**Background**
We make toys in our own plant, with our own toolroom and assembly lines. Our range lacks a robot that children from six up can drive and pose. We want a remote-control dancing humanoid: it travels, spins, moves its legs and arms in time, talks and lights its eyes. The 2.4 GHz handset is a separate job.

**Goals**
- Stand 400 mm tall and weigh no more than 1.2 kg.
- Travel both ways at 0.15 m/s or more on a smooth level floor, and spin on the spot.
- Look as if it strides: each leg can swing at least 15° forward and back, with the soles flat on the floor.
- Raise each arm separately under power, from 15° behind the body to 90° in front, in 1.5 s or less. An arm stays where it stops when the power is off.
- Let a child set the forearms, from straight to at least 80°, and turn the head at least 40° to each side. Both stay as set.
- Dance for 20 minutes on a charge and recharge within 3 hours.

**Constraints**
- 100,000 robots a year.
- Supply: 3.7 V rechargeable, 5.2 W on average while dancing. Charging is from 5 V, 0.5 A, through a micro-USB B plug (6.85 × 1.8 mm).
- It stands on an 8° slope, facing up or down, with its arms hanging.
- A child may hold or force a moving arm without harming the drive.
- It survives 20 N in any direction at a hand with the body held, and at the head with the feet held.
- Indoor use. Toy safety to EN 71-1 and EN IEC 62115. The battery can be reached only with a tool.
- It opens with an ordinary screwdriver for repair.

# The design

## What the toy has to carry

I budget 900 g. My tally with steel leg links and a high-rate battery comes nearer 1,020 g, so I use 10 N as the weight. The child sets the hard loads. With the feet held, 20 N at the top of the head acts 360 mm above the ankles: 7.2 N m, or 3.6 N m a leg. At a fist, 103 mm from the elbow, 20 N gives 2.1 N m.

## Rolling feet under striding legs

A true walker swings its 132 mm legs through ±20°, about 90 mm a step, so 0.15 m/s needs 1.7 steps a second. At each step the weight must move onto a foot whose middle is 45 mm off centre. That takes powered hips and ankles and a sense of balance. I put driven wheels in both feet instead. Run together they travel, run against each other they swing the legs to their stops and should then spin the robot, and pulsed in turn they swing the legs. Both soles stay down.

The tyres touch 36 mm ahead of the hip line and the idle rollers 31 mm behind it. Four steel plates in the toes, 59 g in all and 64 mm ahead, move the centre of mass forward by 59 × 64 / 1,020 = 3.7 mm.

## A gear train inside a boot

Each foot has a size-130 motor at 9,000 rpm. Three spur stages of module 0.5 give 40 × 40 × 40 / (9 × 10 × 10) = 71:1, so a 28 mm wheel turns at 127 rpm and runs at 0.19 m/s without load. Two stages would need 8.4:1 each. On a 10-tooth pinion that is an 84-tooth wheel of 42 mm, which would go through the floor.

An 8° slope asks 10 × sin 8° = 1.4 N of the pair. Each axle is rated at 0.045 N m, or 3.2 N at the tyre.

## Legs that swing without motors

Rigid legs wouldn't stride, and sprung ankles would let the body nod. So each leg has two links. A moulded one bends the knee as the hip swings. A steel one ties the foot to the pelvis and keeps the sole level.

The steel link pulls 16.9 mm from the ankle when the leg is upright, and only 14.5 mm when it is swung back 20°. The push at the head then loads it with 3.6 / 0.0145 = 248 N. It is cranked to pass the knee. At its weakest section, 6.9 × 2 mm and 7.8 mm off the line of pull, the stress is 248 × 7.8 / 15.9 + 248 / 13.8 = 140 MPa. Mild steel yields at 235 MPa and takes that; the same strip in ABS would break.

The stud that carries this link is loaded 20.5 mm outside the pelvis's bore: 248 × 20.5 / 8.95 = 568 MPa in 4.5 mm of steel, so studs and hip pin are hardened to 35 HRC, where steel yields near 900 MPa. They are headed from wire, and the steel links are stamped.

An acetal rocker makes the legs swing against each other, and two springs centre it. The ends of a slot in the thigh stop the swing at 20°.

## Arms that hold, and give way

An arm of 75 g with its centre 80 mm out needs 0.06 N m. A plain spur train would let it sink without power. A single-start worm with a lead angle of 4.8° should hold it by friction, without a brake. With two spur stages the ratio is 20 × 26 × 48 / (10 × 10) = 250:1, or 216°/s without load.

A worm can't be driven backwards, so a forced arm would strip its teeth. The last gear is therefore pressed against a grooved flange on the arm shaft by a spring, and slips at about 0.12 N m. The motor gives an estimated 0.17, so the clutch also slips if the arm is held.

The arm turns on its own flanged tube in the torso wall, and the shaft carries only torque. One gearbox design serves both sides, turned half round.

## Elbows and neck set by hand

A friction elbow loosens with wear. I use a sprung acetal washer with six face teeth over 24 grooves: 15° steps, held by about 0.17 N m. All of the arm's weight at the fist would give 0.08. A nib in a slot stops the elbow at 0° and 90°. The neck is a hollow spigot, braked by a foam pad and stopped at 45° each way before its leads twist too far.

## Shells for 100,000 a year

Injection moulding suits this volume. ABS takes tapping screws and a glossy skin. Walls are 2.0 mm in the head, 1.8 in the torso, 1.6 in the limbs and 1.3 in the gear cases. Each limb splits along a seam, so shafts, links and trims are laid in and trapped. Windows in the seams lean 3° so that the mould halves can shut along them. Visor and ears are tinted polycarbonate, and the elbows' knuckles are grey polycarbonate. Gears, rollers, rocker and elbow detents are acetal or nylon.

## Battery, boards and leads

Dancing takes 1.4 A, and four motors starting with the speaker on take 5.2 A. An ordinary 600 mAh pack at 2C gives 1.2 A. I buy a 15C pack, good for 9 A, with a 7 A protection circuit. A main board holds radio, sound and motor bridges; a rear board holds charger, socket and switch; a small board lights the eyes. The switch carries only the gate current of a power transistor.

A pair of 1 mm leads runs down each leg past hip, knee and ankle, clipped clear of the links. Other pairs go through the hollow neck.

## Putting it together and opening it again

Gearboxes are closed first, then legs round their links, then the pelvis with its springs, rocker and hip pin. The front torso lies face down and takes pelvis, battery, battery cover, main board, arms and head. The back is plugged in beside it and closed with six screws, which also open the robot for service. Snap-on covers let go only from inside; the hip covers are screwed on from outside.

## Check against the brief

- **Height:** met, 400 mm.
- **Mass:** met by tally at about 1,020 g of 1,200, though over my 900 g budget.
- **Speed:** met on a charged battery. A drag of 4 N would be needed to pull 0.19 down to 0.15 m/s. Near empty, at 3.3 V, 1.8 N would do it: the drag has to be measured, and may ask for a faster motor. Spinning: to be tested, since the two tyres of a foot share one axle and must scrub, the more so with one foot 67 mm ahead. If it sticks, the rocker needs a latch.
- **Leg swing:** ±20° of travel, met. Whether pulsed feet really make it stride is to be tested. I estimate 0.65 N at a foot to move the legs, against 1.2 N at which the robot swivels instead.
- **Flat soles:** met, but play in the link's eyes leaves (0.05 + 0.05) / 14.5, or ±0.4°, and all pivots together about ±1.2°.
- **Arms:** −20° to 100°, met. At a third of the motor's torque the full 120° takes about 0.9 s, met. Holding without power: to be tested, since the worm holds only while its greased friction stays above about 0.08. If it slips, a thicker worm lowers the lead angle.
- **Forearms and head:** 90° and 45°, met. Wear of the foam, and its grip in a spin, are to be tested.
- **Running time:** 600 / 1,400 h = 26 minutes, met. Charging at 280 mA takes 2.1 hours plus the tail; under 3 hours is to be tested. The supply's 500 mA leaves room to charge faster.
- **Supply and plug:** 3.7 V × 1.4 A = 5.2 W, met by estimate; the slot is 8.6 × 3.6 mm, met.
- **8° slope:** with the mass about 160 mm up, 31 mm behind gives 11°, less the play: to be tested. So is whether friction in the drives keeps the wheels from rolling; if not, the axles need friction washers. Arms raised forward move the mass 12 mm toward the toes and cut the margin downhill.
- **Forced arm drive:** met by the clutch. Its 0.12 N m puts 0.12 / 0.012 = 10 N on the idler's teeth: 10 / (3.6 × 0.5 × 0.2) = 28 MPa, and moist nylon yields near 45.
- **20 N:** not proven. The elbow's nib takes 2,060 / 9.65 = 213 N, 2.15 mm from its root: 213 × 2.15 / 14.2 = 32 MPa. That is near the limit of ABS, so the knuckle is polycarbonate, which yields near 60 MPa. The nib's root is still sharp and needs a radius, and the ABS ends of its slot need a sum. A sideways pull at a hanging hand puts 3.2 N m on the shoulder, up to 210 N on an inner web, half of it in each shell. If the web stood only 3.5 mm above the arm's tube, it would bend with 105 × 4 / 3.0 = 140 MPa. It stands 10 mm above it, which leaves 105 × 7 / 29 = 25 MPa. It is only 0.95 mm thick at its edge, since a thicker root may sink the glossy skin. Two cross ribs stiffen it against folding sideways, but I have no sum for that, and still expect this web to fail first. Before release, its folding load must be worked out, as must the neck, the rocker's post and the legs under a sideways push, and moulded samples must take 20 N at hand and head.
- **Toy safety:** to be tested. **Battery behind screws:** met. **Ordinary screwdriver:** met. A hooked hip cover would let go only from inside the closed thigh, and would have to be broken to take a leg off, so each is held by two screws from outside. With both covers off, and the back open to unplug the leads, the blade pushes the clip off the hip pin. The pin then goes out to the right, under the raised arm, and the legs slide off.

Other trade-offs: the motor's mesh in the foot has a contact ratio of only about 1.3, and moves are timed without position sensors. Rounded rib roots are missed: in several shells the roots are sharp. A radius has to be worked out for each, large enough to keep it from cracking and small enough not to sink the skin. The model doesn't have these radii yet.

design.py (build123d, millimetres) builds the pieces and their assembly, and ends with product, the parts list, where each made piece names the folder of its shop programs. Its other words: bodies: what moves as one, the first standing still; joins: how the copies of a body hold; joints: a tree, each at 0 in the pose drawn; stops: copies that meet at the end of a range; loops: pins that close a linkage; couples: gears, screws, belts and cables; followers: pushed along until they touch; rolls: how it runs on the floor; springs: their two ends; cables: drawn only; order: each copy with the way it comes from, and how far; show: about six seconds of the product at work; along: threaded on before the wire is fixed; yearly: how many are made in a year; spec: the ratings, loads, sizes and flows of such a product; drives: what moves each axis; tools: tool points with their payload. Part 1 of 4:

FILE: design.py
"""Remote-control dancing robot, 400 mm: a wheel drive in each foot, linked legs, two driven arms, hand-set elbows and neck.

It faces +y with its right hand at +x. Every moulding is built with its mould's pull along Z.
"""

import cmath
import functools
import math
from bisect import bisect
from itertools import accumulate

from build123d import *


# ---- Mouldings and fastenings
WALL, LIMB_WALL, HEAD_WALL, CASE_WALL, TRIM_WALL = 1.8, 1.6, 2.0, 1.3, 1.4
DRAFT, RIB_DRAFT, PIN_DRAFT = (math.tan(math.radians(a)) for a in (1.2, 0.7, 0.6))
SHUT_DRAFT = math.tan(math.radians(3))  # of a window's edges, along which cavity and core shut on each other
CORNER_R, TROUGH_R, GATE_ROOM = 0.8, 0.5, 0.6  # inside, between walls; the same beside a spring; before the vestige of a gate
RIB, BEVEL = 1.2, 1.1  # at its tip; run of a panel's edge for its rise
SKIN_RIB, SKIN_RIB_DRAFT = 0.95, math.tan(math.radians(0.55))  # behind glossy faces, which a thicker root would sink
FIT, GAP = 0.1, 0.3  # round trapped pieces; between shells
SCREW_D, SCREW_LENGTH, PILOT_D, PILOT_DEPTH, CLEAR_D = 2.6, 8, 2.1, 9, 2.9
BOSS_D, WELL_D, WELL_WALL, WELL_FLOOR, SPIGOT = 5.4, 5.5, 1.2, 1.8, 1.2
CASE_SCREW_D, CASE_SCREW_LENGTH, CASE_PILOT_D, CASE_CLEAR_D, CASE_BOSS_D = 2.2, 6.5, 1.7, 2.4, 4.4
WASHER_HEAD_D, WASHER_HEAD_T = 8, 0.7
PIN_D, PIN_BORE, PIN_BOSS_D = 3, 3.2, 6.2
PIVOT_PLAY, SEAT_GRIP = 0.1, 0.03  # at the narrow end of a leg's bearing; of a seat on the end of its pin
PEG_D = 2.6  # locating pegs
HOOK_W, HOOK_T, HOOK_LENGTH, HOOK_BARB, HOOK_NOSE, HOOK_PLAY = 6, 1.2, 6.8, 0.7, 2.2, 0.2  # snap hooks of covers and discs: 2.5% strain as they go in
TAB_WIDTH, TAB_T, TAB_REACH = 6, 1.4, 2.6  # tabs of the trims, caught in the seams

# ---- Skeleton
NECK_Z, SHOULDER_Z, HIP_Z = 316.5, 276, 171.9
ELBOW, ELBOW_CANT = (92, -57.5), 5  # from the middle of the shoulder line
THIGH_X, SHIN_X, FOOT_X = 38.3, 39, 45
KNEE, ANKLE = (3, -44), (-5, -88)  # forward and up: knee from hip, ankle from knee
NECK_RANGE, SHOULDER_RANGE, ELBOW_RANGE, HIP_SWING = 45, (-20, 100), (0, 90), 20
POSE = {"right": {"shoulder": -3, "elbow": 60, "hip": -3.5}, "left": {"shoulder": -11, "elbow": 90, "hip": 3.5}}
HANDS = {"right": 1, "left": -1}
UPRIGHT, SIDEWAYS, OVER = Plane.XZ.location, Plane.YZ.location, Rot(X=180)

# ---- Head. Rows: height, left, right, depth behind, depth in front, fullness
HEAD_ROWS = [(NECK_Z, -20.5, 20.5, 20, 22, 0.62), (324.5, -25, 25, 27, 29, 0.66), (333, -28.3, 28.3, 30.5, 32, 0.7), (343, -30, 30, 32.5, 33.5, 0.72),
             (354, -30.7, 30.7, 33.3, 34, 0.72), (363, -30.3, 30.3, 33, 34, 0.72), (372, -29, 29, 31.5, 32.3, 0.7), (380.5, -25.6, 25.6, 28, 28.5, 0.66),
             (386.5, -20.5, 20.5, 24, 24, 0.62), (391, -15, 15, 19.5, 19.5, 0.58), (395, -9.3, 9.3, 14, 14, 0.56), (398.3, -2.8, 2.8, 6, 6, 0.55)]
CREST, CREST_LIFT = [(15.8, 363), (15.8, 405)], 1.5  # outlines are given for the right half, from the bottom up
CREST_SIDE, RELIEF = [(22, 364), (22, 374), (21, 386), (21, 404)], 0.7
HEAD_BAND, BAND_LIFT = [(14, 359.4), (27, 359), (34, 357.7), (34, 364.4), (27, 366), (14, 366.8)], 1.3
BAND_STEP, BAND_STEP_LIFT = [(14, 357.7), (27, 357.3), (34, 356), (34, 365.6), (27, 367.2), (14, 368)], 0.45  # flanks the band
CHEEK = [(23, 335.5), (36, 335.5), (36, 347), (25.5, 347)]  # on the front half, under the ear
NAPE = [(7.2, 318.7), (8.2, 324), (8.2, 335.6), (15.4, 333.2), (15.4, 344.8)]
NAPE_SCOOP = [(7, 320.5), (22.5, 323.5), (20, 329, 6), (15, 334.2), (7, 336.5)]
NAPE_BARREL, NAPE_BARREL_LEVELS = [(7, 322.6, 1), (12.2, 322.6, 0.3), (12.2, 331, 1), (7, 331, 0.3)], [(18, 0), (25, 0.4), (27.2, 1.4), (28.4, 3.2)]
NAPE_RING, NAPE_RING_LEVELS = [(6.8, 322.1, 1), (10, 322.1, 0.15), (10, 331.5, 1), (6.8, 331.5, 0.15)], [(17.5, 0), (25.4, 0.4), (27.8, 1.5), (29, 3.5)]
NAPE_ROD = [(11, 324.9), (21.2, 323.6), (21.2, 325.8), (11, 329.2)]
HEAD_SCREWS = [((0, 387.5), -9), ((0, 323.5), -13)]  # place, and the level at which well and boss meet
GRILLE_Z, GRILLE_D, GRILLE_FACE, GRILLE_RIM, GRILLE_EYE_D = 361, 34, 35.6, 3, 7.8
GRILLE_SLOT_R, GRILLE_SLOT_W, GRILLE_SLOTS = 10.6, 2.3, [(50, 80), (168, 82), (290, 82)]  # first angle and sweep
SPEAKER_D, SPEAKER_T, SPEAKER_RIM, SPEAKER_MAGNET_D, SPEAKER_SEAT = 27, 5, 2.4, 13, 29.5
SPEAKER_TAG = (6.5, -6.5)
EAR_AT, EAR_BASE = (26, 356), 4.4  # root of the cup, and the back of its blade above the root
EAR_LEDGE = 12  # above and below its middle
EAR_PROFILE = [(14.6, 0), (14.5, EAR_BASE + 0.6), (11.2, 8.4), (10.3, 8.6), (9.6, 10.2), (6, 11.4), (0, 11.8)]
EAR_BLADE, EAR_BLADE_T = [(5.5, 9), (3.5, 27.6, 3)], 4.4
VISOR, VISOR_PLANE, VISOR_SCREWS = [(5, 355, 2), (12, 350.5, 3), (22, 354, 3), (24, 365, 2), (4, 363.5)], 20, [(0, 370), (0, 347.5)]
FACE_MASK, MOUTH_Z = [(7, 319.5), (17, 330), (19, 346), (9, 345), (3, 351)], (327, 331, 335)
EYE_BOARD, EYE_X = (38, 30, 1.0), 13
NECK_R, NECK_BORE_R, NECK_FLANGE_R, NECK_FOOT_Z = 12, 10.2, 15, 296
STOP_T = 3  # ribs that end the turns of neck and shoulders
COLLAR_SKIRT, COLLAR_TOP, COLLAR_NECK_R, COLLAR_BORE_R, COLLAR_STEP_Z, COLLAR_PEG_X = (28, 24.5), (22, 20), 17.2, 15.4, 313, 19.5

# ---- Torso. Rows as for the head
TORSO_TOP, BACK_LIFT, WAIST_SINK, APRON_SINK, BELT_LIFT = 308.6, 1.3, 1.5, 1, 0.5
TORSO_ROWS = [(164.5, -35, 35, 29.4, 28.4, 0.92), (168, -38.2, 38.2, 31.4, 30.5, 0.92),
              (178, -40, 40, 32.7, 32, 0.92), (193, -41.2, 41.2, 32.7, 32, 0.88), (204, -39.8, 39.8, 31.3, 31, 0.8),
              (212, -38.5, 38.5, 30.3, 30, 0.74), (220, -37.9, 37.9, 30.3, 30.5, 0.72), (227, -38.5, 38.5, 31.2, 32, 0.72), (240, -45.7, 45.7, 33.6, 35.5, 0.74),
              (252, -54.5, 54.5, 35.2, 37.8, 0.76), (263, -62, 62, 35.8, 38.6, 0.76), (278, -64.5, 64.5, 35.6, 38, 0.78), (289, -63, 63, 34, 35.5, 0.78),
              (296, -58.6, 58.6, 32, 32.6, 0.78), (301.5, -48.5, 48.5, 29.2, 29.2, 0.76), (305, -38, 38, 26.6, 26.6, 0.72), (TORSO_TOP - BACK_LIFT, -27.5, 27.5, 24, 24, 0.68)]
SHOULDER_FACE_X = 59
TORSO_TRIM = [(37, 160), (37, 161), (44, 176), (SHOULDER_FACE_X, 215), (SHOULDER_FACE_X, 320)]
BACK_PLATE = [(0, 269.6, 17), (14.1, 258.9), (28.5, 258.9), (45.2, 276), (46.8, 292), (46.4, 315)]
CHEST_PLATE = [(0, 256), (8, 256), (14, 262), (33, 262), (45, 274), (46.8, 292), (46.4, 315)]
WAIST = [(0, 205.2), (21.4, 205.2), (30, 210.3), (48, 213.5), (48, 226), (31, 229.5, 8), (24.8, 226), (17.2, 226.4), (0, 239.2, 25)]
BELT, APRON = [(19.5, 199.4), (21.3, 204.2)], [(8.7, 167), (19, 198)]
LUMBAR = [(18.5, 205.5), (20, 217, 20), (24, 225.6), (17.1, 226.1), (0, 238.8, 24.7)]
LUMBAR_FLOOR, LUMBAR_SINK, LUMBAR_HOOKS = 21.5, 2.3, [((-12, 217), 180), ((12, 217), 0)]  # hooks: place, and the way that the barb points
LUMBAR_GROOVE_W = 3.6
BELLY_BARS, CHEST_BADGE = (211, 217, 223), ((0, 283), 22, 40.8)
TORSO_SCREWS = [((s * x, z), meet) for x, z, meet in ((37, 300.5, -3), (51.3, 255.3, SPIGOT), (29.7, 204, -12)) for s in (1, -1)]
FLANK_WELL_MOUTH = (4.6, 9.5, -36)  # the wells under the arms open to the flank, which would else run out to a feather edge: width, level, direction
SWITCH_Z, SWITCH_WINDOW, SWITCH_TRAVEL, KNOB = 260, (11.6, 7.6), 4, (5, 6)
LIGHT_Z, LIGHT_D = 251, 2.5
USB_Z, USB_RECESS, USB_SLOT, USB_FLOOR = 242.8, (13.4, 9.4), (8.6, 3.6), 32.4  # slot for a micro-USB B plug, 6.85 x 1.8; the upright socket is 8.1 high, and its mouth 1.1 under the skin
REAR_BOARD, REAR_BOARD_AT, REAR_BOARD_FACE, REAR_BOARD_SCREWS = (27, 36, 1.2), (0, 253.2), 24.9, [(0, 267.9), (10.2, 238.5), (-10.2, 238.5)]
MAIN_BOARD, MAIN_BOARD_AT, MAIN_BOARD_FACE, MAIN_BOARD_SCREWS = (60, 38, 1.2), (0, 218), -8.8, [(-25.5, 223), (25.5, 223)]
MAIN_BOARD_CORNER = 12  # cut off beside the hip screws
PLUGS = {"link": (-15.2, 15.4), "speaker": (-6.6, 15.2), "eyes": (-0.6, 15.2), "cell": (23, 13.9), "left arm": (-17, 6), "right arm": (17, 6), "left foot": (-16.5, -11.2),
         "right foot": (16.5, -11.2), "charger": (0, -15.3), "lamp": (-9, 0.4)}  # JST VH, PH and ZH and Molex PicoBlade sockets, from the middle of their boards
CELL, CELL_AT, CELL_SEAT, CELL_LEADS_Z = (43, 30.5, 7.2), (0, 220.5), -22.2, 214.5  # 703040 pack with its protection board, whose leads leave one end
CELL_PAD, CELL_PAD_SQUEEZED, CELL_COVER_T = (38, 26, 2), 1.4, 1.2  # the pad leaves the pouch room to swell
PAD, PAD_R, PAD_SQUEEZED, NECK_PAD_Z = (14, 5, 5), 1, 3.6, 301.5
SWITCH_BODY, SWITCH_LEVER, SWITCH_PITCH, KNOB_LIFT, KNOB_HIGH = (12.7, 6.6, 5), (2.8, 4.6), 4.7, 1.9, 5
THIGH_ROOM_R, CROTCH = 23.6, 17.7  # the crotch at the seam, from where it widens by the lean of the arches

# ---- Upper arm and shoulder shell, from the middle of the shoulder line
ARM_ROWS = [(-34, 72.5, 102.5, 14, 14, 0.85), (-30, 68.7, 103.5, 15.5, 15.5, 0.85), (-20.5, 59, 105, 19, 19, 0.8), (-11, 52, 105.5, 21, 21, 0.78),
            (0, 50.5, 104, 22, 22, 0.76), (10, 52, 99, 20.5, 20.5, 0.76), (17, 54.5, 92, 15.5, 15.5, 0.74), (21.5, 58, 80, 7.5, 7.5, 0.7)]
ARM_TRIM = [(59.6, -33), (110, -28.6), (110, -6), (59.6, 29.3)]
ARM_SCREW, ARM_DOWEL = (88, -12), (71, -15)
SHELL_ROWS = [(-29, 65, 106.5, 18, 18, 0.85), (-22, 56, 109, 22, 22, 0.82), (-11, 50, 109.8, 24.5, 24.5, 0.8), (0, 48, 108, 25.5, 25.5, 0.78),
              (12, 48, 103, 25, 25, 0.78), (21, 50, 95.5, 22, 22, 0.78), (26, 53, 86, 17.5, 17.5, 0.78), (28, 56, 76, 13, 13, 0.76)]
SHELL_TRIM = [(61, 32), (65, 9), (84, 4, 34), (98, -14, 30), (99.5, -34), (120, -34), (120, 32)]
SHELL_SCREW = (75, 21.5)
SHELL_PEG, SHELL_PEG_D, SHELL_PEG_SPAN = (93, 1.5), 3, (16.5, 23.2)  # into the upper arm
CAP_AT, CAP_TILT, CAP_TAB_AT = (88.5, 14.3), 35, 3
CAP_ROWS = [(-22, -9.5, 9.5, 8, 8, 0.9), (-19, -11, 11, 11.3, 11.3, 0.9), (-8, -12, 12, 15, 15, 0.9), (4, -12, 12, 14.5, 14.5, 0.9),
            (15, -10.5, 10.5, 9.8, 9.8, 0.9), (22.5, -7, 7, 4, 4, 0.9)]
SQUARE, SQUARE_X = 6, (59.4, 66.4)  # end of the arm shaft
STUB_R, STUB_BORE_R, STUB_FLANGE_R, STUB_LUG_R, STUB_END, STUB_FLANGE_X = 10, 7.8, 12.6, 16, 41.5, (52.6, 54.4, 56.85)  # on which the arm turns in the torso

# ---- Elbow: X forward, Y up the upper arm, Z outward
BARREL_D, BARREL_HALF, BARREL_CHAMFER, KNUCKLE_HALF = 22, 26, 3.5, 9.7
BLOCK_DEPTH, BLOCK_TOP, BLOCK_OUT, BLOCK_IN = 20, 27.2, 14, 19
TANG_DEPTH, TANG_HALF, TANG_TOP, TANG_WALL = 14, 8, 53, 2.6
CRADLE_Y, CRADLE_W, CRADLE_TIP = 51.6, 36, 3  # the notched rib in each half of the upper arm that holds the tang's end
PLATE, PLATE_Y = (20, 36), (11.8, 15.5)  # of the knuckle, behind the forearm
KNUCKLE_NECK, KNUCKLE_HEAD, END_WALL = (12, 24), 19, 2.6  # the forearm's end wall lies between head and plate
ELBOW_POST_D, ELBOW_KEY = 8, (1.8, 10)
BULKHEAD_Y, CHEEK_T = 13.5, 3  # inside the block, behind the fork
NIB_W, NIB_R, NIB_REACH, BARREL_BORE_R = 4.4, 7, 14.1, 8.3  # the knuckle's nib runs in a slot under the barrel, whose ends stop the elbow
DETENT_D, DETENT_Z, DETENT_T, DETENT_STEP, DETENT_RING = 17.4, 1.2, 2.4, 15, (5.8, 8.5)
RIDGE_BASE, RIDGE_TOP, RIDGE_HIGH, RIDGES = 1.3, 0.3, 0.5, 6  # face teeth of detent and clutch

# ---- Forearm and hand: X outward, Y along the forearm, Z its upper side
FOREARM_ROWS = [(15.8, -21, 21, 15.5, 16.5, 0.92), (24, -23, 23, 18, 18.8, 0.86), (36, -25, 25, 20, 20.6, 0.78), (50, -26.8, 26.8, 21.4, 21.8, 0.7),
                (62, -27.5, 27.5, 21.8, 22.2, 0.65), (73, -27, 27, 21.3, 21.7, 0.63)]
CUFF_Y, CUFF_LIFT = (62, 71), 2.3
FOREARM_SCREW, FOREARM_DOWELS = (0, 29), [(-18.5, 64), (18.5, 64)]
TRIM_AT, TRIM_TILT = (20.5, 40), 8
TRIM_ROWS = [(-17, -6, 6, 6.5, 6.5, 0.8), (-10, -9.5, 9.5, 10, 10, 0.8), (2, -10.5, 10.5, 11.5, 11.5, 0.8), (17, -8, 8, 8.5, 8.5, 0.8)]
WRIST, WRIST_FLANGE = (17, 17), 25
PALM, PALM_OUT, PALM_IN, FINGER_W, FINGER_Y, FINGER_IN = [(13, 74), (20, 82, 8), (20, 102)], 15, 11, 10, (93, 113), 21
THUMB, HAND_SCREW = [(-12, 80, 3), (-25, 84, 6), (-25, 104, 4), (-14, 104, 4)], (0, 85)

# ---- Leg: X forward, Y up, Z outward. Levels: height above the seam, step in from the outline, lean
THIGH = [(-21.5, 21.5, 19.5), (-21.5, -7, 30), (-11.5, -29, 0, 0.4), (18.8, -29), (21.5, -8, 30), (21.5, 21.5, 19.5)]
THIGH_HALF = 18.7
THIGH_LEVELS = {1: [(0, 0), (10, 0.32), (15.3, 3.6), (THIGH_HALF, 8)], -1: [(0, 0), (16.5, 0.52), (THIGH_HALF, 2.2)]}
THIGH_TONGUE, TONGUE_HALF = [(-9, -22), (-9, -56, 11), (15, -56, 11), (18.5, -36, 6), (18.5, -22)], 9.2
THIGH_SCREWS = [(2, -19), (9.4, 12.2)]
LINK_SLOT, LINK_SLOT_HALF = [(-22, -42), (-6, -42), (-6, -17), (-12.6, -17), (-15.2, -21), (-22, -21)], 4
HIP_COVER, HIP_COVER_T = [(5, -19, 3.5), (10.5, 0, 20), (10.5, 12.8, 9)], 3
HIP_COVER_FIELD, HIP_COVER_LIFT = 2.6, 0.9  # the raised middle: its step in from the rim, and its rise
HIP_COVER_SEAT, HIP_COVER_WELL_D, HIP_COVER_PILOT_DEPTH = 2, 4.5, 5.2  # of its screws: level of the heads above the thigh, their wells, and the holes in the thigh
HIP_COVER_SCREWS, DISC_HOOKS = [(0, 8.5), (0, -12)], [((0, 8.5), 90), ((0, -8.5), 270)]
THIGH_CLIP, SHIN_CLIP, CLIP_W = (-9.5, -11, -8), (-10, -50, -4.2), 2.15  # hold the motor's leads clear of the links
SHIN_SPLAY = 0.056
SHIN = [(-15, -5), (-20, -66), (21, -66), (24.5, -42, 40), (18, -5)]
SHIN_LEVELS = {1: [(0, 0, -SHIN_SPLAY), (14.5, 0.35, -0.125), (20, 5, -0.16)], -1: [(0, 0, SHIN_SPLAY), (15.5, 0.35, -0.005), (22, 5, -0.035)]}
KNEE_BLOCK = [(-25, 15), (-26, -6, 20), (-24.5, -15.5, 0, 2), (20, -15.5), (24, -4, 12), (23.5, 12), (18.8, 12), (13, 5), (-13, 5), (-19.3, 15)]
KNEE_LEVELS = [(0, 0), (8.8, 0.2), (11.7, 1.1), (13.2, 2.4)]
KNEE_BOSS_D, KNEE_HALF, KNEE_DISC_D, KNEE_DISC_T = 27.6, 22.2, 26, 1.6
ANKLE_TONGUE, ANKLE_TONGUE_HALF = [(-10, 36), (-9, -8, 6), (8, -8, 6), (9, 36)], 14  # from the ankle
SHIN_SCREWS, HUMP_R = [(-8, -26), (14, -48)], 30
SOLE = -38.8
FOOT = [(-36, SOLE), (76, SOLE, 2), (76, -29), (74.8, -28), (74, -17, 8), (56, -3, 30), (28.2, 10.4), (13.1, 44.3, HUMP_R), (-17.4, 24.5),
        (-23, 0), (-34.5, -19), (-34.8, -28), (-36, -29)]
FOOT_PLAN = (-40, -6, 50, 80)  # where the half widths below are taken
FOOT_WIDTHS = [(-42, (25.6, 33, 33, 20)), (-29, (25.6, 33, 33, 20)), (-28, (24.4, 31.8, 31.8, 18.8)), (-19, (24.2, 31.4, 31.4, 18.4)),
               (0, (24, 28.5, 26, 11)), (33, (20, 22.5, 20, 6))]
RIM_TAPER = (-32.6, -29)  # inside, the step of the sole's rim is drawn out between these heights
FOOT_ROOM = [(-36, SOLE, 2.8), (76, SOLE, 2.8), (76, RIM_TAPER[0], 6), (74.8, RIM_TAPER[1], 4), *FOOT[4:6], (*FOOT[6], 1), (*FOOT[7][:2], HUMP_R - 1), (*FOOT[8], 2.8),
             (*FOOT[9], 3), (*FOOT[10], 5), (-34.8, RIM_TAPER[1], 4), (-36, RIM_TAPER[0], 6)]  # one wall outside the room, with every corner round
HEEL_GUARD = [(-25.5, -8), (-30, 0), (-27.8, 38.5, 0, 4), (-24.4, 38.5), (-21.2, 22), (-15, 19), (-15, -8)]
HEEL_GUARD_ROOM = [(-24.5, -6), (-28.3, 0.5), (-26.9, 25), (-23.6, 25), (-22.6, 20.7), (-14, 17), (-14, -6)]
HEEL_GUARD_HALF, HEEL_GUARD_LEAN, HEEL_GUARD_EDGE = 18, -0.12, [(3.6, 0.2), (1.6, 0.42), (0.5, 0.72), (0, 1.1)]  # the edge rounds its upper corners
INSTEP = [(34, 2), (68, -17), (70, -11.5), (57, -1.4, 30), (36, 9.6)]
ANKLE_DISC_D, ANKLE_DISC_Z = 29, (23.5, 34.5)
ANKLE_GROOVE_W = 2.6
ANKLE_DISC_COVE = 3  # between its face and its wall
FOOT_SCREWS = [(-27.5, -21.5), (47, -7.3), (26, -3)]
WHEEL_D, WHEEL_RIM_D, WHEEL_Z, WHEEL_AT, TYRE_STRETCH = 28, 23, (15, 22.5), (38, -26), 0.8
ROLLER_D, ROLLER_Z, ROLLER_AT = 10, (8, 16), (-28.9, -35)
BALLAST, BALLAST_R, BALLAST_AT = (42, 18, 2.5), 2, (66.2, -27.8)  # two in each toe keep it upright on a slope of 10 degrees

# ---- Leg linkage: the end of the thigh link stands in the slot behind the knee
HIP_STUD, SHIN_PIN = (-7, 2), (-18, 4)  # ends of the thigh link, which bends the knee: from the hip and from the knee
LEVEL_STUD, FOOT_PIN = (15, -1), (16.9, 6.4)  # ends of the shin link, which ties the sole to the pelvis and keeps it level within 0.1 degree: from the hip and from the ankle
EYE_WALL, EYE_PLAY, THIGH_LINK_W, THIGH_LINK_T = 1.55, 0.1, 4.4, 7
SHIN_LINK_T, SHIN_LINK_PLAY = 2, 0.25  # steel strip; to each side in its guides
SHIN_LINK_OUTLINE = [(10.5, 3.5, 4.4), (9.3, -52, 20), (-2, -98, 20), (-2, -116, 8), (11.5, -130.5, 4.4), (19.5, -130.5, 4.4), (19.5, -120, 5), (7, -110, 4),
                     (7, -98, 20), (14.4, -52, 20), (14.4, -33, 20), (19.5, -4, 10), (19.5, 3.5, 4.4)]  # from the hip; cranked to pass the knee and the foot's mouth
LINK_GUIDES = [((-22, -4.4), (-12.8, -6.3)), ((6.4, 22), (8.2, 19.6))]  # ribs in the thigh, and their notches, which line the eyes up with the studs
HIP_PIN_D, HIP_PIN_HEAD, HIP_PIN_TIP = 6, (9, 1.2), 1.2  # the tip stands beyond the groove
CLIP_D, CLIP_T, CLIP_GROOVE = 11, 0.7, (5, 0.75)  # DIN 6799 size 5
STUD_D, STUD_LENGTH, STUD_POINT, STUD_COLLAR, STUD_KNURL, HIP_CHEEK = 4.5, 92, (1.6, 2.5), (6, 17.8, 19), (5, 17), 3.4  # collar: diameter, from and to
PINS = {"Pivot pin": (3, 40), "Foot pin": (4, 24), "Roller axle": (3, 50), "Shin link pin": (3, 20), "Foot gear shaft": (2, 16), "Arm gear shaft": (2, 20)}
FRAME_HALF, FRAME_Y, FRAME_Z, FRAME_TAB = 19.3, (-11.6, 22), (-5, 24), (12.5, 31)  # from the hip axis
FRAME_PILOT_DEPTH = 7.4  # leaves room past the tips of the frame's screws
FRAME_PROP_X, FRAME_LEAD_WAY = 6.5, (10.9, -4.9, 6.4)  # the rear corners are open outside, behind and above this point
LEAD_WINDOW, LEAD_WINDOW_D = (-11.8, 10), 7.6  # passes a JST PHR-2 plug, 7.3 across its corners
ROCKER_Z, ROCKER_ARM, ROCKER_TAIL, ROCKER_BALL_D, ROCKER_T, ROCKER_POST_D, ROCKER_HUB_D = 15, 22.5, 15.5, 8, 4, 6.6, 16
ROCKER_NECK, ROCKER_BLADE, ROCKER_HEAD, HIP_SPRING_Z = 5.8, (3.6, 4), 11, 8.1  # the blade hangs between the springs, and the head lies over them

# ---- Gearing, module 0.5
MODULE, SHIFT, BACKLASH = 0.5, 0.3, 0.1
PINION_OVER = 0.5  # a pinion or its hub stands past the wheel that it drives, so that this clears the pinion's boss at the end of its float
MOTOR_BODY, MOTOR_NOSE, MOTOR_TAIL, MOTOR_SHAFT = (20, 15, 25), (6, 1.6), (10, 2), (2, 9.5)  # size 130
SHAFT_D, SHAFT_BORE, SHAFT_PRESS = 2, 2.15, 1.95  # the knurl of a motor's shaft bites 0.2 into its gear; drawn plain
MOTOR_RPM, MOTOR_TAG_X = 9000, 7.5
FOOT_TEETH = {"motor": 9, "wheel": 40, "pinion": 10, "axle": 40}
FOOT_GEAR_RISE, FOOT_LAYERS = 1.5, (8.6, 4.2, -0.2)  # undersides of the three big wheels
FOOT_CASE = [(-53.5, -10.7, 4), (-9, -10.7), (0, -13.2, 12), (9, -10.7), (23, -10.7, 4), (23, 13.9, 5), (-53.5, 13.9, 4)]
FOOT_CASE_Z, FOOT_MOTOR_FACE = (-3, 11.8, 13.1), 6  # floor, rim, top of the lid
FOOT_CASE_SCREWS, FOOT_CASE_PEGS = [(16.5, 7.6), (-48.6, 7.6), (-48.6, -4.6)], [(18.5, -4), (-19, 7.5)]
FOOT_CASE_DOWELS = [(17.5, -5.5), (-48.6, 1.5)]
AXLE_END_D, AXLE_SEAT, AXLE_COLLAR, AXLE_PRESS = 2.4, (3.5, 3.1), (4.6, -2, -1.2), 0.04  # under the wheels; under the gear, and its end; the gear's stop, from and to
AXLE_KNURLS, NOSE_SEAT = [(-21.8, -15.8), (-1, 2.7), (15.8, 21.8)], (6.08, 8.6, 240)  # the lid's seat for the motor's nose: bore, outside, degrees
CASE_PEG_D, CASE_PEG_TIP, CASE_PEG_SEAT = 3.4, 18, 13.2
ARM_TEETH = {"worm wheel": 20, "idler": 26, "pinion": 10, "clutch": 48}
WORM_D, WORM_LENGTH = 6, 9  # single start; lead angle 4.8 degrees, so it holds the arm
IDLER_ANGLE, WORM_WHEEL_ANGLE = -47, -66
ARM_CASE_X, ARM_CASE_HALF, ARM_CASE_NOSE = 20.5, 11.6, 19
ARM_CASE = [(-23, -37.8, 5), (23, -37.8, 5), (23, 0, 8), (9.5, 14.6, 9), (-14, 14.6, 13), (-23, -14, 6)]
ARM_CASE_SCREWS, ARM_CASE_FIN, ARM_CASE_FIN_T = [(-15.5, -11.3), (16.2, -1), (17.4, -33)], ((23, 27), (-32, -17)), 1.6  # a fin at each end stands in a pocket of the torso
ARM_LEAD_SLOT = (-20.2, -19.3), 2.6  # open to the seam, so that the leads are laid in with their plug on
ARM_SHAFT_D, CLUTCH_STUB_D, CLUTCH_D, CLUTCH_RING, CLUTCH_Z = 8.7, 5.8, 16.4, (5.4, 7.8), (-5.6, 1.4, 5.2, 7.4)  # stub's end, gear, teeth, flange
IDLER_Z, IDLER_HUB_D = (-6, -3, 5, CLUTCH_Z[2] + PINION_OVER), 3.8  # faces of wheel, pinion and hub
WORM_WHEEL_Z = (-6.2, -2, 2)  # faces of pinion and wheel
SPRINGS = {"clutch": (0.7, 8, 3.5, 13.5, 7), "elbow": (1.2, 13.6, 4, 25, 19), "hip": (0.9, 8.4, 6, 20, 14.9)}  # wire, outside, coils, free, fitted
LEAD_D, CELL_LEAD_D = 1, 1.6  # 26 and 20 AWG with thin-wall insulation


# ================================================================ Shapes that the pieces share


def spun(point, degrees):
    p = complex(*point[:2]) * cmath.rect(1, math.radians(degrees))
    return p.real, p.imag


def plus(*points):
    return tuple(map(sum, zip(*points)))


def polar(radius, degrees):
    return spun((radius, 0), degrees)


def bearing(a, b=(0, 0)):
    """Direction of a, seen from b."""
    return math.degrees(math.atan2(a[1] - b[1], a[0] - b[0]))


def both(half):
    """A symmetric outline from its right half."""
    return [*half, *((-p[0], *p[1:]) for p in half[::-1] if p[0])]


def oblong(x0, x1, y0, y1, radius=0):
    return [(x0, y0, radius), (x1, y0, radius), (x1, y1, radius), (x0, y1, radius)]


def around(at, width, height, radius=0):
    return oblong(at[0] - width / 2, at[0] + width / 2, at[1] - height / 2, at[1] + height / 2, radius)


def outline(corners, inset=0.0, step=0.0, z=0.0, lean=0.0):
    """A closed wire through corners (x, y, radius, share), moved in by inset and by each edge's share of step, on a plane at z that rises by lean along Y."""
    corners = [(*c, *(0, 1)[len(c) - 2:]) for c in corners]
    spots = [complex(c[0], c[1] * math.hypot(1, lean)) for c in corners]
    ways = [(b - a) / abs(b - a) for a, b in zip(spots, spots[1:] + spots[:1])]
    hand = math.copysign(1, sum((a.conjugate() * b).imag for a, b in zip(spots, spots[1:] + spots[:1])))
    plane = Plane((0, 0, z), x_dir=(1, 0, 0), z_dir=(0, -lean, 1))
    place = lambda p: plane.from_local_coords((p.real, p.imag))
    runs = []
    for k, corner in enumerate(corners):
        u, v, before, after = ways[k - 1], ways[k], inset + step * corners[k - 1][3], inset + step * corner[3]
        bend = cmath.phase(v / u)
        tip = spots[k] + hand * (before * v - after * u) / math.sin(bend) if abs(bend) > 1e-6 else spots[k] + hand * 1j * u * after
        radius = corner[2] and max(corner[2] - max(before, after) * hand * math.copysign(1, bend), 0.4)
        cut = radius * math.tan(abs(bend) / 2)
        middle = tip + (v - u) / abs(v - u) * radius * (1 / math.cos(bend / 2) - 1) if radius else tip
        runs.append([place(p) for p in (tip - u * cut, middle, tip + v * cut)])
    edges = []
    for run, following, corner in zip(runs, runs[1:] + runs[:1], corners):
        edges += [Edge.make_three_point_arc(*run)] if corner[2] else []
        edges.append(Edge.make_line(run[2], following[0]))
    return Wire(edges)


def ruled(wires):
    """A solid through outlines of the same corners, with flat faces wherever their edges allow."""
    faces = [Face(wires[0]), Face(wires[-1])]
    for low, high in zip(wires, wires[1:]):
        for a, b in zip(low.edges(), high.edges()):
            p, q, r, s = a @ 0, a @ 1, b @ 1, b @ 0
            flat = a.geom_type == GeomType.LINE and abs((q - p).cross(s - p).normalized().dot(r - p)) < 1e-7
            faces.append(Face(Wire.make_polygon([p, q, r, s])) if flat else Face.make_surface_from_curves(a, b))
    return Solid(Shell(faces))


def prism(corners, z0, z1, inset=0.0, draft=DRAFT):
    """An outline drawn from z0 to z1, where it is narrower by its draft."""
    if not draft:
        return Solid.extrude(Face(outline(corners, inset, z=z0)), (0, 0, z1 - z0))
    return ruled([outline(corners, inset, z=z0), outline(corners, inset + draft * abs(z1 - z0), z=z1)])


def faceted(corners, levels, side=1, inset=0.0):
    """A chamfered body on one side of the seam, through levels (height, step, lean). With inset: the room in it, which reaches past the seam."""
    levels = [(*level, 0)[:3] for level in levels]
    normals = [complex(b[0] - a[0], b[1] - a[1]) for a, b in zip(levels, levels[1:])]
    normals = [n / abs(n) for n in normals] + [1j]
    mitres = [1 + (1j / inset if inset else 0)] + [(a + b) / (1 + (a * b.conjugate()).real) for a, b in zip(normals, normals[1:])]
    levels = [(z - inset * m.imag, step - inset * (1 - m.real), lean) for (z, step, lean), m in zip(levels, mitres)]
    if len(levels) > 2 and levels[-1][0] - levels[-2][0] < 0.3:  # a small chamfer has no counterpart inside
        levels[-2:] = [(levels[-1][0], *levels[-2][1:])]
    levels[1] = (levels[1][0], max(levels[1][1], RIB_DRAFT * (levels[1][0] - levels[0][0])), levels[1][2])
    return ruled([outline(corners, inset, step, side * z, side * lean) for z, step, lean in levels])


def curve(rows, column):
    """A smooth curve through one column of the rows, which never overshoots them."""
    ys, values = [r[0] for r in rows], [r[column] for r in rows]
    rates = [(b - a) / (y1 - y0) for a, b, y0, y1 in zip(values, values[1:], ys, ys[1:])]
    slopes = [rates[0], *(2 * p * q / (p + q) if p * q > 0 else 0 for p, q in zip(rates, rates[1:])), rates[-1]]

    def value(y):
        k = min(max(bisect(ys, y) - 1, 0), len(ys) - 2)
        h = ys[k + 1] - ys[k]
        t = min(max((y - ys[k]) / h, 0), 1)
        return (1 + 2 * t) * (1 - t) ** 2 * values[k] + t * (1 - t) ** 2 * h * slopes[k] + t * t * (3 - 2 * t) * values[k + 1] + t * t * (t - 1) * h * slopes[k + 1]

    return value


def sculpted(rows, side=1, inset=0.0):
    """A flowing body on one side of the seam, lofted along Y through rows (y, x0, x1, height on side 1, height on side -1, fullness).
    It starts a little past the seam, has draft all round, and is offset inward by inset."""
    left, right, high, full = (curve(rows, k) for k in (1, 2, 3 if side > 0 else 4, 5))
    reach = [polar(inset, a) for a in range(-90, 91, 3)]
    moved = lambda edge, y, way: way * (min if inset > 0 else max)(way * edge(y + dy) - dx for dx, dy in reach)
    first, last, past = rows[0][0] + inset, rows[-1][0] - inset, 1 + inset / 10
    fine = [(y, moved(left, y, -1), moved(right, y, 1), moved(high, y, 1)) for y in (first + (last - first) * k / 120 for k in range(121))]
    run = [0, *accumulate(math.hypot(b[0] - a[0], max(abs(v - u) for u, v in zip(a[1:], b[1:]))) for a, b in zip(fine, fine[1:]))]
    count, station, wires = min(2 * len(rows), 24), curve([(s, f[0]) for s, f in zip(run, fine)], 1), []
    for k in range(count):
        y = station(run[-1] * k / (count - 1))
        x0, x1, h, f = moved(left, y, -1), moved(right, y, 1), moved(high, y, 1) + past, full(y)
        tilt, middle = RIB_DRAFT * (first + last - 2 * y) / (last - first), (x0 + x1) / 2
        spot = lambda x, z: Vector(x, y + tilt * (z - past), side * (z - past))
        quarters = [Edge.make_bezier(spot(x, 0), spot(x + way * DRAFT * f * h, f * h), spot(middle + f * (x - middle), h), spot(middle, h)) for x, way in ((x1, -1), (x0, 1))]
        wires.append(Wire([*quarters, Edge.make_line(spot(x0, 0), spot(x1, 0))]))
    return Solid.make_loft(wires)


def turned(profile, at=(0, 0), side=1):
    """A round body from its half section (radius, z)."""
    face = Face(Wire.make_polygon([(r, 0, side * z) for r, z in profile]))
    return Solid.revolve(face, 360, Axis.Z).moved(Location((*at, 0), (0, 0, 37)))


def sector(radii, z0, z1, first, sweep):
    """Part of a ring, from its first angle on."""
    face = Face(Wire.make_polygon([(radii[0], 0, z0), (radii[1], 0, z0), (radii[1], 0, z1), (radii[0], 0, z1)]))
    return Solid.revolve(face, sweep, Axis.Z).rotate(Axis.Z, first)


def post(at, diameter, z0, z1, draft=RIB_DRAFT):
    """A round post that has its diameter at z0 and widens toward z1."""
    return turned([(0, z0), (diameter / 2, z0), (diameter / 2 + draft * abs(z1 - z0), z1), (0, z1)], at)


def ring(outside, inside, z0, z1):
    return turned([(inside / 2, z0), (outside / 2, z0), (outside / 2, z1), (inside / 2, z1)])


def pit(at, diameter, mouth, floor):
    """A hole that has its diameter at the mouth and narrows toward the floor."""
    return post(at, diameter, mouth, floor, -PIN_DRAFT)


def rod(a, b, radius, end_radius=None):
    way = Vector(b) - Vector(a)
    plane = Plane(a, z_dir=way)
    return Solid.make_cone(radius, end_radius, way.length, plane) if end_radius else Solid.make_cylinder(radius, way.length, plane)


def arc_slot(centre, radius, first, sweep, width, z0, z1):
    with BuildSketch(Plane.XY.offset(z0)) as slot:
        SlotArc(Edge.make_three_point_arc(*(plus(centre, polar(radius, first + sweep * k / 2)) for k in range(3))), width)
    return Solid.extrude(slot.sketch.face(), (0, 0, z1 - z0))


def web(corners, z0, z1):
    """A rib that has this outline at its tip z0, and thickens toward its root z1."""
    return prism(corners, z0, z1, draft=-RIB_DRAFT)


def thin_web(corners, z0, z1):
    """A rib behind a glossy face."""
    return prism(corners, z0, z1, draft=-SKIN_RIB_DRAFT)


def notch(corners, height, side, grow=0.0):
    """An opening that is cut into a wall from the seam."""
    return prism(corners, -side * 1.5, side * (height + grow), -grow - 1.5 * DRAFT)


def window(corners, height, side, grow=0.0):
    """A notch through an outer wall: as wide at its end, but with edges that lean enough for the mould's halves to shut along them."""
    return prism(corners, side * (height + grow), -side * 1.5, DRAFT * (height + grow) - grow, -SHUT_DRAFT)


def creases(body, least=25):
    """The edges at which two faces meet at more than this angle."""
    faces = {}
    for face in body.faces():
        for edge in face.edges():
            faces.setdefault(edge, []).append(face)
    return [edge for edge, pair in faces.items() if len(pair) == 2 and pair[0].normal_at(edge @ 0.5).get_angle(pair[1].normal_at(edge @ 0.5)) > least]


def coved(room, side):
    """A room whose corners are rounded, but for those of its open face."""
    room = room.solid()
    mouth = min(room.faces(), key=lambda face: side * face.center().Z).edges()
    return room.fillet(CORNER_R, [edge for edge in creases(room) if edge not in mouth])


def seam(side, lean=0.0):
    return Plane((0, 0, 0), x_dir=(1, 0, 0), z_dir=(0, -lean * side, side))


def well_tube(at, meet, side, reach=42):
    """The sunk tube of a screw that enters from this side; its floor lies on the other half's boss at the level meet."""
    return post(at, WELL_D + 2 * WELL_WALL, meet - side * SPIGOT, side * reach)


def well_bore(at, meet, side, reach=45):
    """What is cut from that tube: the socket for the boss, the screw's clearance and the well."""
    socket, level = BOSS_D / 2 + FIT, side * meet
    top = WELL_D / 2 + RIB_DRAFT * (reach - level - WELL_FLOOR)
    return turned([(0, level - SPIGOT - 0.1), (socket + 0.2, level - SPIGOT - 0.1), (socket, level - SPIGOT + 0.3), (socket, level), (CLEAR_D / 2, level),
                   (CLEAR_D / 2, level + WELL_FLOOR), (WELL_D / 2, level + WELL_FLOOR), (top, reach), (0, reach)], at, side)


def boss(at, tip, side, diameter=BOSS_D, bore=PILOT_D, reach=42):
    """A hollow boss with a lead-in, from its tip to the wall on this side."""
    level, lead = side * tip, min(0.3, (diameter - bore) / 8)
    root = [(diameter / 2 + RIB_DRAFT * (reach - level), reach), (bore / 2 - PIN_DRAFT * (reach - level), reach)]
    return turned([(bore / 2, level + lead), (bore / 2 + lead, level), (diameter / 2, level), *root], at, side)


def pin_boss(at, tip, side, name, reach=42, middle=0.0):
    """A boss whose seat closes by its draft on the end of this pin, and is cored on to the wall."""
    (d, length), level = PINS[name], side * tip
    r, end, outside = (d - SEAT_GRIP) / 2, side * middle + length / 2 + 0.2, d / 2 + EYE_WALL
    mouth = r + PIN_DRAFT * (end - level)
    return turned([(mouth, level + 0.2), (mouth + 0.2, level), (outside, level), (outside + RIB_DRAFT * (reach - level), reach),
                   (r - 0.2 - PIN_DRAFT * (reach - end), reach), (r - 0.2, end), (r, end)], at, side)


def dowel(at, side):
    """Locates two halves on each other: a socket on side 1, a pin on side -1."""
    if side > 0:
        return boss(at, 0, 1, CASE_BOSS_D + 0.4, PEG_D + 2 * FIT)
    return turned([(0, 3), (PEG_D / 2 - 0.3, 3), (PEG_D / 2, 2.6), (PEG_D / 2, 0), (PEG_D / 2 + 0.3, 0), (PEG_D / 2 + 0.3 + RIB_DRAFT * 30, -30), (0, -30)], at)


def peg(at, root, tip):
    way = math.copysign(0.3, tip - root)
    return turned([(0, root), (PEG_D / 2, root), (PEG_D / 2, tip - way), (PEG_D / 2 - 0.3, tip), (0, tip)], at)


def hook_place(spot, level=0.0, side=1):
    """The outer face of a hook's leg, where the cover lies on its shell; the barb points along Y."""
    at, turn = spot
    return Plane((*at, level), x_dir=(*polar(side, turn - 90), 0), z_dir=(0, 0, side)).location


def hook_throat(reach=2):
    """The room between barb and cover. The barb's back is square, so that no child pulls a cover off: it is let go from inside."""
    return prism([(0, 0), (0, -HOOK_LENGTH), (reach, -HOOK_LENGTH - DRAFT * reach), (reach, 0)], -HOOK_W / 2 - GAP, HOOK_W / 2 + GAP, draft=0).moved(SIDEWAYS)


def hooks(spots, roof, level=0.0):
    """The snap hooks of a cover, which hang from its roof."""
    tip = -HOOK_LENGTH - HOOK_NOSE
    lead_in = prism([(-0.1, tip - 0.2), (HOOK_BARB + 0.1, tip + HOOK_NOSE - 0.5), (2, tip)], -HOOK_W, HOOK_W, draft=0).moved(SIDEWAYS)
    hook = web(oblong(-HOOK_W / 2, HOOK_W / 2, -HOOK_T, HOOK_BARB), tip, roof).cut(hook_throat(), lead_in)
    return [hook.moved(hook_place(spot, level)) for spot in spots]


def hook_ribs(spots, level, side):
    """Inside a shell: the ribs on whose ends the barbs catch."""
    rib = web(oblong(-HOOK_W / 2, HOOK_W / 2, 0, HOOK_PLAY + RIB), 0.15 - HOOK_LENGTH, -0.5)
    return [rib.moved(hook_place(spot, level, side)) for spot in spots]


def hook_holes(spots, level, side):
    hole = prism(oblong(-HOOK_W / 2 - GAP, HOOK_W / 2 + GAP, -HOOK_T - HOOK_BARB - HOOK_PLAY, HOOK_PLAY), -HOOK_LENGTH - 0.2, 1, draft=RIB_DRAFT)
    return [hole.moved(hook_place(spot, level, side)) for spot in spots]


def lead_slot(at):
    x, y, z = at
    return prism(around((x, y), CLIP_W, 4), z - LEAD_D / 2 - FIT, 1, draft=-RIB_DRAFT)


def lead_clip(at):
    """A forked rib on the inner half of a leg, which takes the pair of leads."""
    return web(around(at, CLIP_W + 4, RIB), at[2] + 1.6, -30).cut(lead_slot(at))


def screwed(screws, side, well_side):
    """The wells or the bosses of one half."""
    return [(well_tube if side == well_side else boss)(at, meet, side) for at, meet in screws]


def hollow(room, fittings, side, lean=0.0):
    """Shells the part in hand: takes the room out but for its ribs and bosses, which may stand past the seam."""
    add(room.cut(*fittings) if fittings else room, mode=Mode.SUBTRACT)
    plane = seam(side, lean)
    tips = [f.split(plane, Keep.BOTTOM) for f in fittings if min(plane.to_local_coords(Vector(v)).Z for v in f.vertices()) < -0.01]
    if tips:
        add(tips)


def drill_wells(screws, side, well_side):
    if side == well_side:
        add([well_bore(at, meet, side) for at, meet in screws], mode=Mode.SUBTRACT)


def tabs(half_width, y=0.0, short=0.0):
    """The two tabs on the rim of a trim; the one on +X may be short, to leave room in its slot for the vestige of a gate."""
    ends = ((1, half_width + TAB_REACH - short), (-1, half_width + TAB_REACH))
    return [prism(oblong(*sorted((s * (half_width - 1), s * end)), y - TAB_WIDTH / 2, y + TAB_WIDTH / 2), 0, TAB_T, draft=0) for s, end in ends]


def tab_seat(place, half_width, side, y=0.0):
    """The slotted post in which a half shell catches one tab of the trim that lies at place."""
    across = Plane(place.position, x_dir=Plane(place).y_dir, z_dir=(0, 0, 1)).location
    up = math.copysign(1, Plane(across).y_dir.dot(Plane(place).z_dir))
    slot = around((y, up * TAB_T / 2), TAB_WIDTH + 2 * FIT, TAB_T + 2 * FIT)
    seat = prism(slot, side * (half_width + GAP), side * 40, -RIB, -RIB_DRAFT)
    room = lambda reach: prism(slot, side * (half_width - 1), side * reach, draft=PIN_DRAFT)
    return seat.cut(room(41)).moved(across), room(half_width + TAB_REACH + FIT).moved(across)


# ================================================================ Head: X to the right, Y up, side 1 behind


def skin_height(rows, side, x, y):
    """How far a sculpted body stands from its seam at a place."""
    x0, x1, h, f = (curve(rows, k)(y) for k in (1, 2, 3 if side > 0 else 4, 5))
    quarter = [(1 - t * t * (3 - 2 * t) + 3 * f * (1 - t) * t * t, t * t * (3 - 2 * t) + 3 * f * (1 - t) ** 2 * t) for t in (1 - k / 12 for k in range(13))]
    return h * curve(quarter, 1)(abs(2 * x - x0 - x1) / (x1 - x0)) if rows[0][0] <= y <= rows[-1][0] else 0


def bevelled(rows, side, corners, lift, slope):
    """An outline drawn through a sculpted body. Where it crosses the skin its walls lean by slope, inward for a raised panel and outward for a sunk one;
    toward the seam only the draft is left."""
    height, way, rings = functools.partial(skin_height, rows, side), math.copysign(1, lift), [[], [], [], []]
    for edge, inner in zip(outline(corners).edges(), outline(corners, 0.1).edges()):
        rulings = []
        for k in range(9):
            p, n = edge @ (k / 8), (inner @ (k / 8) - edge @ (k / 8)) * 10 * way
            z = height(p.X, p.Y)
            run = DRAFT + slope * (z / max(row[3] for row in rows)) ** 4
            low, high = min(lift, 0) - 1, max(lift, 0) + 1
            rulings.append([p + n * step + Vector(0, 0, side * level) for step, level in ((run * low - 0.5, -5), (run * low, z + low), (run * high, z + high), (run * high + 0.5, 45))])
        for edges, points in zip(rings, zip(*rulings)):
            edges.append(Edge.make_bezier(*points))
    return ruled([Wire(edges) for edges in rings])


def raised(rows, side, lift, outlines, inset=0.0, slope=0.0):
    """Panels that stand proud of a sculpted body by lift."""
    skin = sculpted(rows, side, inset - lift)
    if slope and not inset:
        return [s for corners in outlines for s in (skin & bevelled(rows, side, corners, lift, slope)).split(seam(side)).solids()]
    return [s for corners in outlines for s in (skin & prism(corners, -side * 0.5 * bool(inset), side * 45, inset + slope)).solids()]


def flipped(corners):
    return [(-c[0], *c[1:]) for c in corners]


def ear_place(hand):
    return Plane((hand * EAR_AT[0], EAR_AT[1], 0), x_dir=(0, 0, -hand), z_dir=(hand, 0, 0)).location


NECK_FLANGE_Z = (TORSO_TOP - WALL - GAP - 2.2, TORSO_TOP - WALL - GAP)


def neck_tube():
    """The hollow spigot under the head, with the flange that the torso traps; the ends of the gap in its back meet the stop."""
    low, high = NECK_FLANGE_Z
    tube = turned([(0, NECK_FOOT_Z), (NECK_R - 0.5, NECK_FOOT_Z + 0.2), (NECK_R, NECK_FOOT_Z + 0.8), (NECK_R, NECK_Z + 1), (0, NECK_Z + 1)])
    flange = turned([(NECK_R - 0.5, low), (NECK_FLANGE_R, low + 0.2), (NECK_FLANGE_R, high - 0.1), (NECK_R - 0.5, high)])
    gap = prism(both([spun((STOP_T / 2 + 0.05, -r), NECK_RANGE) for r in (25, 5)]), low - 1, high + 1, draft=0)
    return tube.fuse(flange.cut(gap)).rotate(Axis.X, -90)


def head_gaps(side, grow=0.0):
    """The ear windows and the bore of the neck."""
    ears = [post((0, 0), 2 * (EAR_PROFILE[0][0] + 0.2 + grow), -FIT, 9, 0).moved(ear_place(hand)) for hand in (1, -1)]
    return [*ears, rod((0, NECK_FOOT_Z - 2, 0), (0, NECK_Z + HEAD_WALL + 1, 0), NECK_BORE_R + grow)]

def grille_cup(inset=0.0):
    """The round housing of the speaker on the back of the head."""
    r, face = GRILLE_D / 2 - inset, GRILLE_FACE - inset
    if inset:
        return post((0, GRILLE_Z), 2 * r - 0.4, face, 20)
    return turned([(0, 25), (r + 0.2, 25), (r, face), (r - 0.8, face + 0.9), (r - GRILLE_RIM + 0.5, face + 0.9), (r - GRILLE_RIM, face), (0, face)], (0, GRILLE_Z))


def head_room(side, inset):
    room = sculpted(HEAD_ROWS, side, inset)
    return room.fuse(grille_cup(inset)) if side > 0 else room


def head_blank(side):
    """The outside that both halves of the head share: skull, crest and neck."""
    with BuildPart() as blank:
        add([sculpted(HEAD_ROWS, side), neck_tube()])
        split(bisect_by=seam(side))
        brow = 0 if side > 0 else 4.5
        add(raised(HEAD_ROWS, side, RELIEF, [both([(x, y + brow * (y < 370)) for x, y in CREST_SIDE])], slope=BEVEL))
        add(raised(HEAD_ROWS, side, CREST_LIFT, [both([(x, y + 3 * bool(brow) * (y < 370)) for x, y in CREST])], slope=BEVEL))
    return blank.part


def ear_seats(side):
    return [tab_seat(ear_place(hand), EAR_PROFILE[0][0], side) for hand in (1, -1)]


def ear_ledges(side):
    """Ribs under the rims of the ears, which take a push on a blade off the tabs."""
    return [web(around((hand * (EAR_AT[0] + 2), EAR_AT[1] + s * EAR_LEDGE), 10, RIB), side * 3, side * 42) for hand in (1, -1) for s in (1, -1)]


def make_head_rear():
    with BuildPart() as head:
        add(head_blank(1))
        for band, lift in ((BAND_STEP, BAND_STEP_LIFT), (HEAD_BAND, BAND_LIFT)):
            add(raised(HEAD_ROWS, 1, lift, [band, flipped(band)], slope=BEVEL))
        floor = sculpted(HEAD_ROWS, 1, 0.9)
        add([bevelled(HEAD_ROWS, 1, c, -0.9, BEVEL).cut(floor) for c in (NAPE_SCOOP, flipped(NAPE_SCOOP))], mode=Mode.SUBTRACT)
        add(raised(HEAD_ROWS, 1, 0.9, [both(NAPE)], slope=BEVEL))
        add(raised(HEAD_ROWS, 1, 0.5, [NAPE_ROD, flipped(NAPE_ROD)], slope=BEVEL))
        for corners, levels in ((NAPE_BARREL, NAPE_BARREL_LEVELS), (NAPE_RING, NAPE_RING_LEVELS)):
            add([faceted([(s * x, y, 0, share) for x, y, share in corners], levels) for s in (1, -1)])
        add(grille_cup())
        r = SPEAKER_D / 2
        seat = turned([(r - 1.2, SPEAKER_SEAT), (r + FIT, SPEAKER_SEAT), (r + FIT, SPEAKER_SEAT - 2), (r + 1.2, SPEAKER_SEAT - 2), (r + 2.6, SPEAKER_SEAT + 1),
                       (r + 2.8, 40), (r - 1.45, 40)], (0, GRILLE_Z))
        tie = web(around((0, NECK_Z + HEAD_WALL + 0.6), WELL_D, 2.4), NECK_BORE_R + 0.6, 42)  # from the lower well to the floor
        hollow(head_room(1, HEAD_WALL), [*screwed(HEAD_SCREWS, 1, 1), tie, *(s for s, _ in ear_seats(1)), *ear_ledges(1), seat], 1)
        add([*head_gaps(1), *(slot for _, slot in ear_seats(1))], mode=Mode.SUBTRACT)
        drill_wells(HEAD_SCREWS, 1, 1)
        add([arc_slot((0, GRILLE_Z), GRILLE_SLOT_R, a, sweep, GRILLE_SLOT_W, GRILLE_FACE - 3, 40) for a, sweep in GRILLE_SLOTS], mode=Mode.SUBTRACT)
        add(post((0, GRILLE_Z), GRILLE_EYE_D, GRILLE_FACE - 0.6, 40), mode=Mode.SUBTRACT)
        add(arc_slot((0, GRILLE_Z), GRILLE_EYE_D / 2 - 0.4, -40, 260, 1.1, GRILLE_FACE - 3, 40), mode=Mode.SUBTRACT)
    return head.part


def make_head_front():
    with BuildPart() as head:
        add(head_blank(-1))
        add(raised(HEAD_ROWS, -1, BAND_LIFT, [both(FACE_MASK)]))
        add(raised(HEAD_ROWS, -1, RELIEF, [CHEEK, flipped(CHEEK)], slope=BEVEL))
        floor = sculpted(HEAD_ROWS, -1, -0.2)
        add([prism(around((0, y), 14 + 3 * k, 1.8, 0.7), -20, -40, draft=-RIB_DRAFT).cut(floor) for k, y in enumerate(MOUTH_Z)], mode=Mode.SUBTRACT)
        posts = [boss(at, -VISOR_PLANE - LIMB_WALL, -1) for at in VISOR_SCREWS]
        hollow(head_room(-1, HEAD_WALL), [*screwed(HEAD_SCREWS, -1, 1), *(s for s, _ in ear_seats(-1)), *ear_ledges(-1), *posts], -1)
        add([*head_gaps(-1), *(slot for _, slot in ear_seats(-1)), prism(both(VISOR), -VISOR_PLANE + 1, -40, -0.2, RIB_DRAFT)], mode=Mode.SUBTRACT)
    return head.part


def visor_body(inset=0.0):
    return sculpted(HEAD_ROWS, -1, inset + 0.3) & prism(both(VISOR), -VISOR_PLANE + bool(inset), -40, inset, RIB_DRAFT)


def make_visor():
    with BuildPart() as visor:
        add(visor_body())
        add(prism(oblong(-4, 4, VISOR_SCREWS[1][1] - 3.5, VISOR_SCREWS[0][1] + 3.5, 3), -VISOR_PLANE, -VISOR_PLANE - LIMB_WALL))
        add(visor_body(TRIM_WALL + TRIM_WALL / 2).solid().offset_3d([], TRIM_WALL / 2), mode=Mode.SUBTRACT)  # a room with round corners
        add([post(at, CLEAR_D, -VISOR_PLANE + 1, -VISOR_PLANE - 3, 0) for at in VISOR_SCREWS], mode=Mode.SUBTRACT)
    return visor.part


def make_ear():
    r, top = EAR_PROFILE[0][0], EAR_PROFILE[-1][1]
    with BuildPart() as ear:
        add(turned([(0, 0), *EAR_PROFILE]))
        add(faceted(both(EAR_BLADE), [(EAR_BASE, 0), (EAR_BASE + EAR_BLADE_T - 1.4, 0.1), (EAR_BASE + EAR_BLADE_T, 1.4)]))
        add(tabs(r))
        add(turned([(0, -1), (r - LIMB_WALL, -1), (r - LIMB_WALL - 0.15, EAR_BASE), (8.4, 8.4), (5.5, top - 2), (0, top - 1.8)]), mode=Mode.SUBTRACT)
    return ear.part


def make_collar():
    rise, neck = COLLAR_STEP_Z - TORSO_TOP, NECK_Z - TORSO_TOP - FIT
    with BuildPart() as collar:
        for inset, mode in ((0, Mode.ADD), (2.4, Mode.SUBTRACT)):
            levels = [(0, COLLAR_SKIRT, inset), (0.9, COLLAR_SKIRT, inset + 0.1 + bool(inset)), (rise - LIMB_WALL * bool(inset), COLLAR_TOP, inset / 4)]
            for z, (a, b), less in levels:
                with BuildSketch(Plane.XY.offset(z)):
                    Ellipse(a - less, b - less)
            loft(ruled=True, mode=mode)
        add(post((0, 0), 2 * COLLAR_NECK_R, neck, rise - 0.5))
        add([peg((s * COLLAR_PEG_X, 0), rise - 0.5, -2.5) for s in (1, -1)])
        add(post((0, 0), 2 * COLLAR_BORE_R, neck, -1), mode=Mode.SUBTRACT)
    return collar.part


# ================================================================ Torso: X to the right, Y up, side 1 behind


def torso_body(side, inset=0.0):
    """Chest and pelvis with the sunk waist between them, the sunk apron, and the raised plate across the shoulders."""
    past = -side * 0.5 * bool(inset)
    body = sculpted(TORSO_ROWS, side, inset) & prism(both(TORSO_TRIM), past, side * 45, inset, RIB_DRAFT)
    for corners, depth, start in ((both(WAIST), WAIST_SINK, -2), (both(APRON), APRON_SINK, 24)):
        field = prism(corners, side * start, side * 45, -inset, -RIB_DRAFT) if inset else bevelled(TORSO_ROWS, side, corners, -depth, BEVEL)
        body = body.cut(field.cut(sculpted(TORSO_ROWS, side, inset + depth)))
    return body.fuse(*raised(TORSO_ROWS, side, BACK_LIFT, [both(BACK_PLATE if side > 0 else CHEST_PLATE)], inset, BEVEL))


def torso_gaps(side, grow=0.0):
    """The arches for the thighs, the bearings of the arms and the neck, and the seats of the collar's pegs."""
    r, gaps = THIGH_ROOM_R + grow, []
    arch = [(-r - 3, HIP_Z - 12), (r + 3, HIP_Z - 12), (r, HIP_Z), (r, HIP_Z + r, r - 2), (-r, HIP_Z + r, r - 2), (-r, HIP_Z)]
    for hand in (1, -1):
        across = Plane((0, 0, 0), x_dir=(0, 0, -hand), z_dir=(hand, 0, 0)).location
        flank = prism(oblong(*sorted((hand * (CROTCH - grow), hand * 70)), 150, 210), -side * 2, side * 35, draft=SHUT_DRAFT)
        gaps.append(prism(arch, 10, 65, draft=0).moved(across) & flank)
        gaps.append(rod((hand * (STUB_END - 1), SHOULDER_Z, 0), (hand * (SHOULDER_FACE_X + 2), SHOULDER_Z, 0), STUB_R + 0.15 + grow))
        gaps.append(rod((hand * COLLAR_PEG_X, TORSO_TOP - 3, 0), (hand * COLLAR_PEG_X, TORSO_TOP + 2, 0), PEG_D / 2 + FIT + grow))
    return [*gaps, rod((0, NECK_FOOT_Z - 1, 0), (0, TORSO_TOP + 2, 0), NECK_R + 0.2 + grow)]
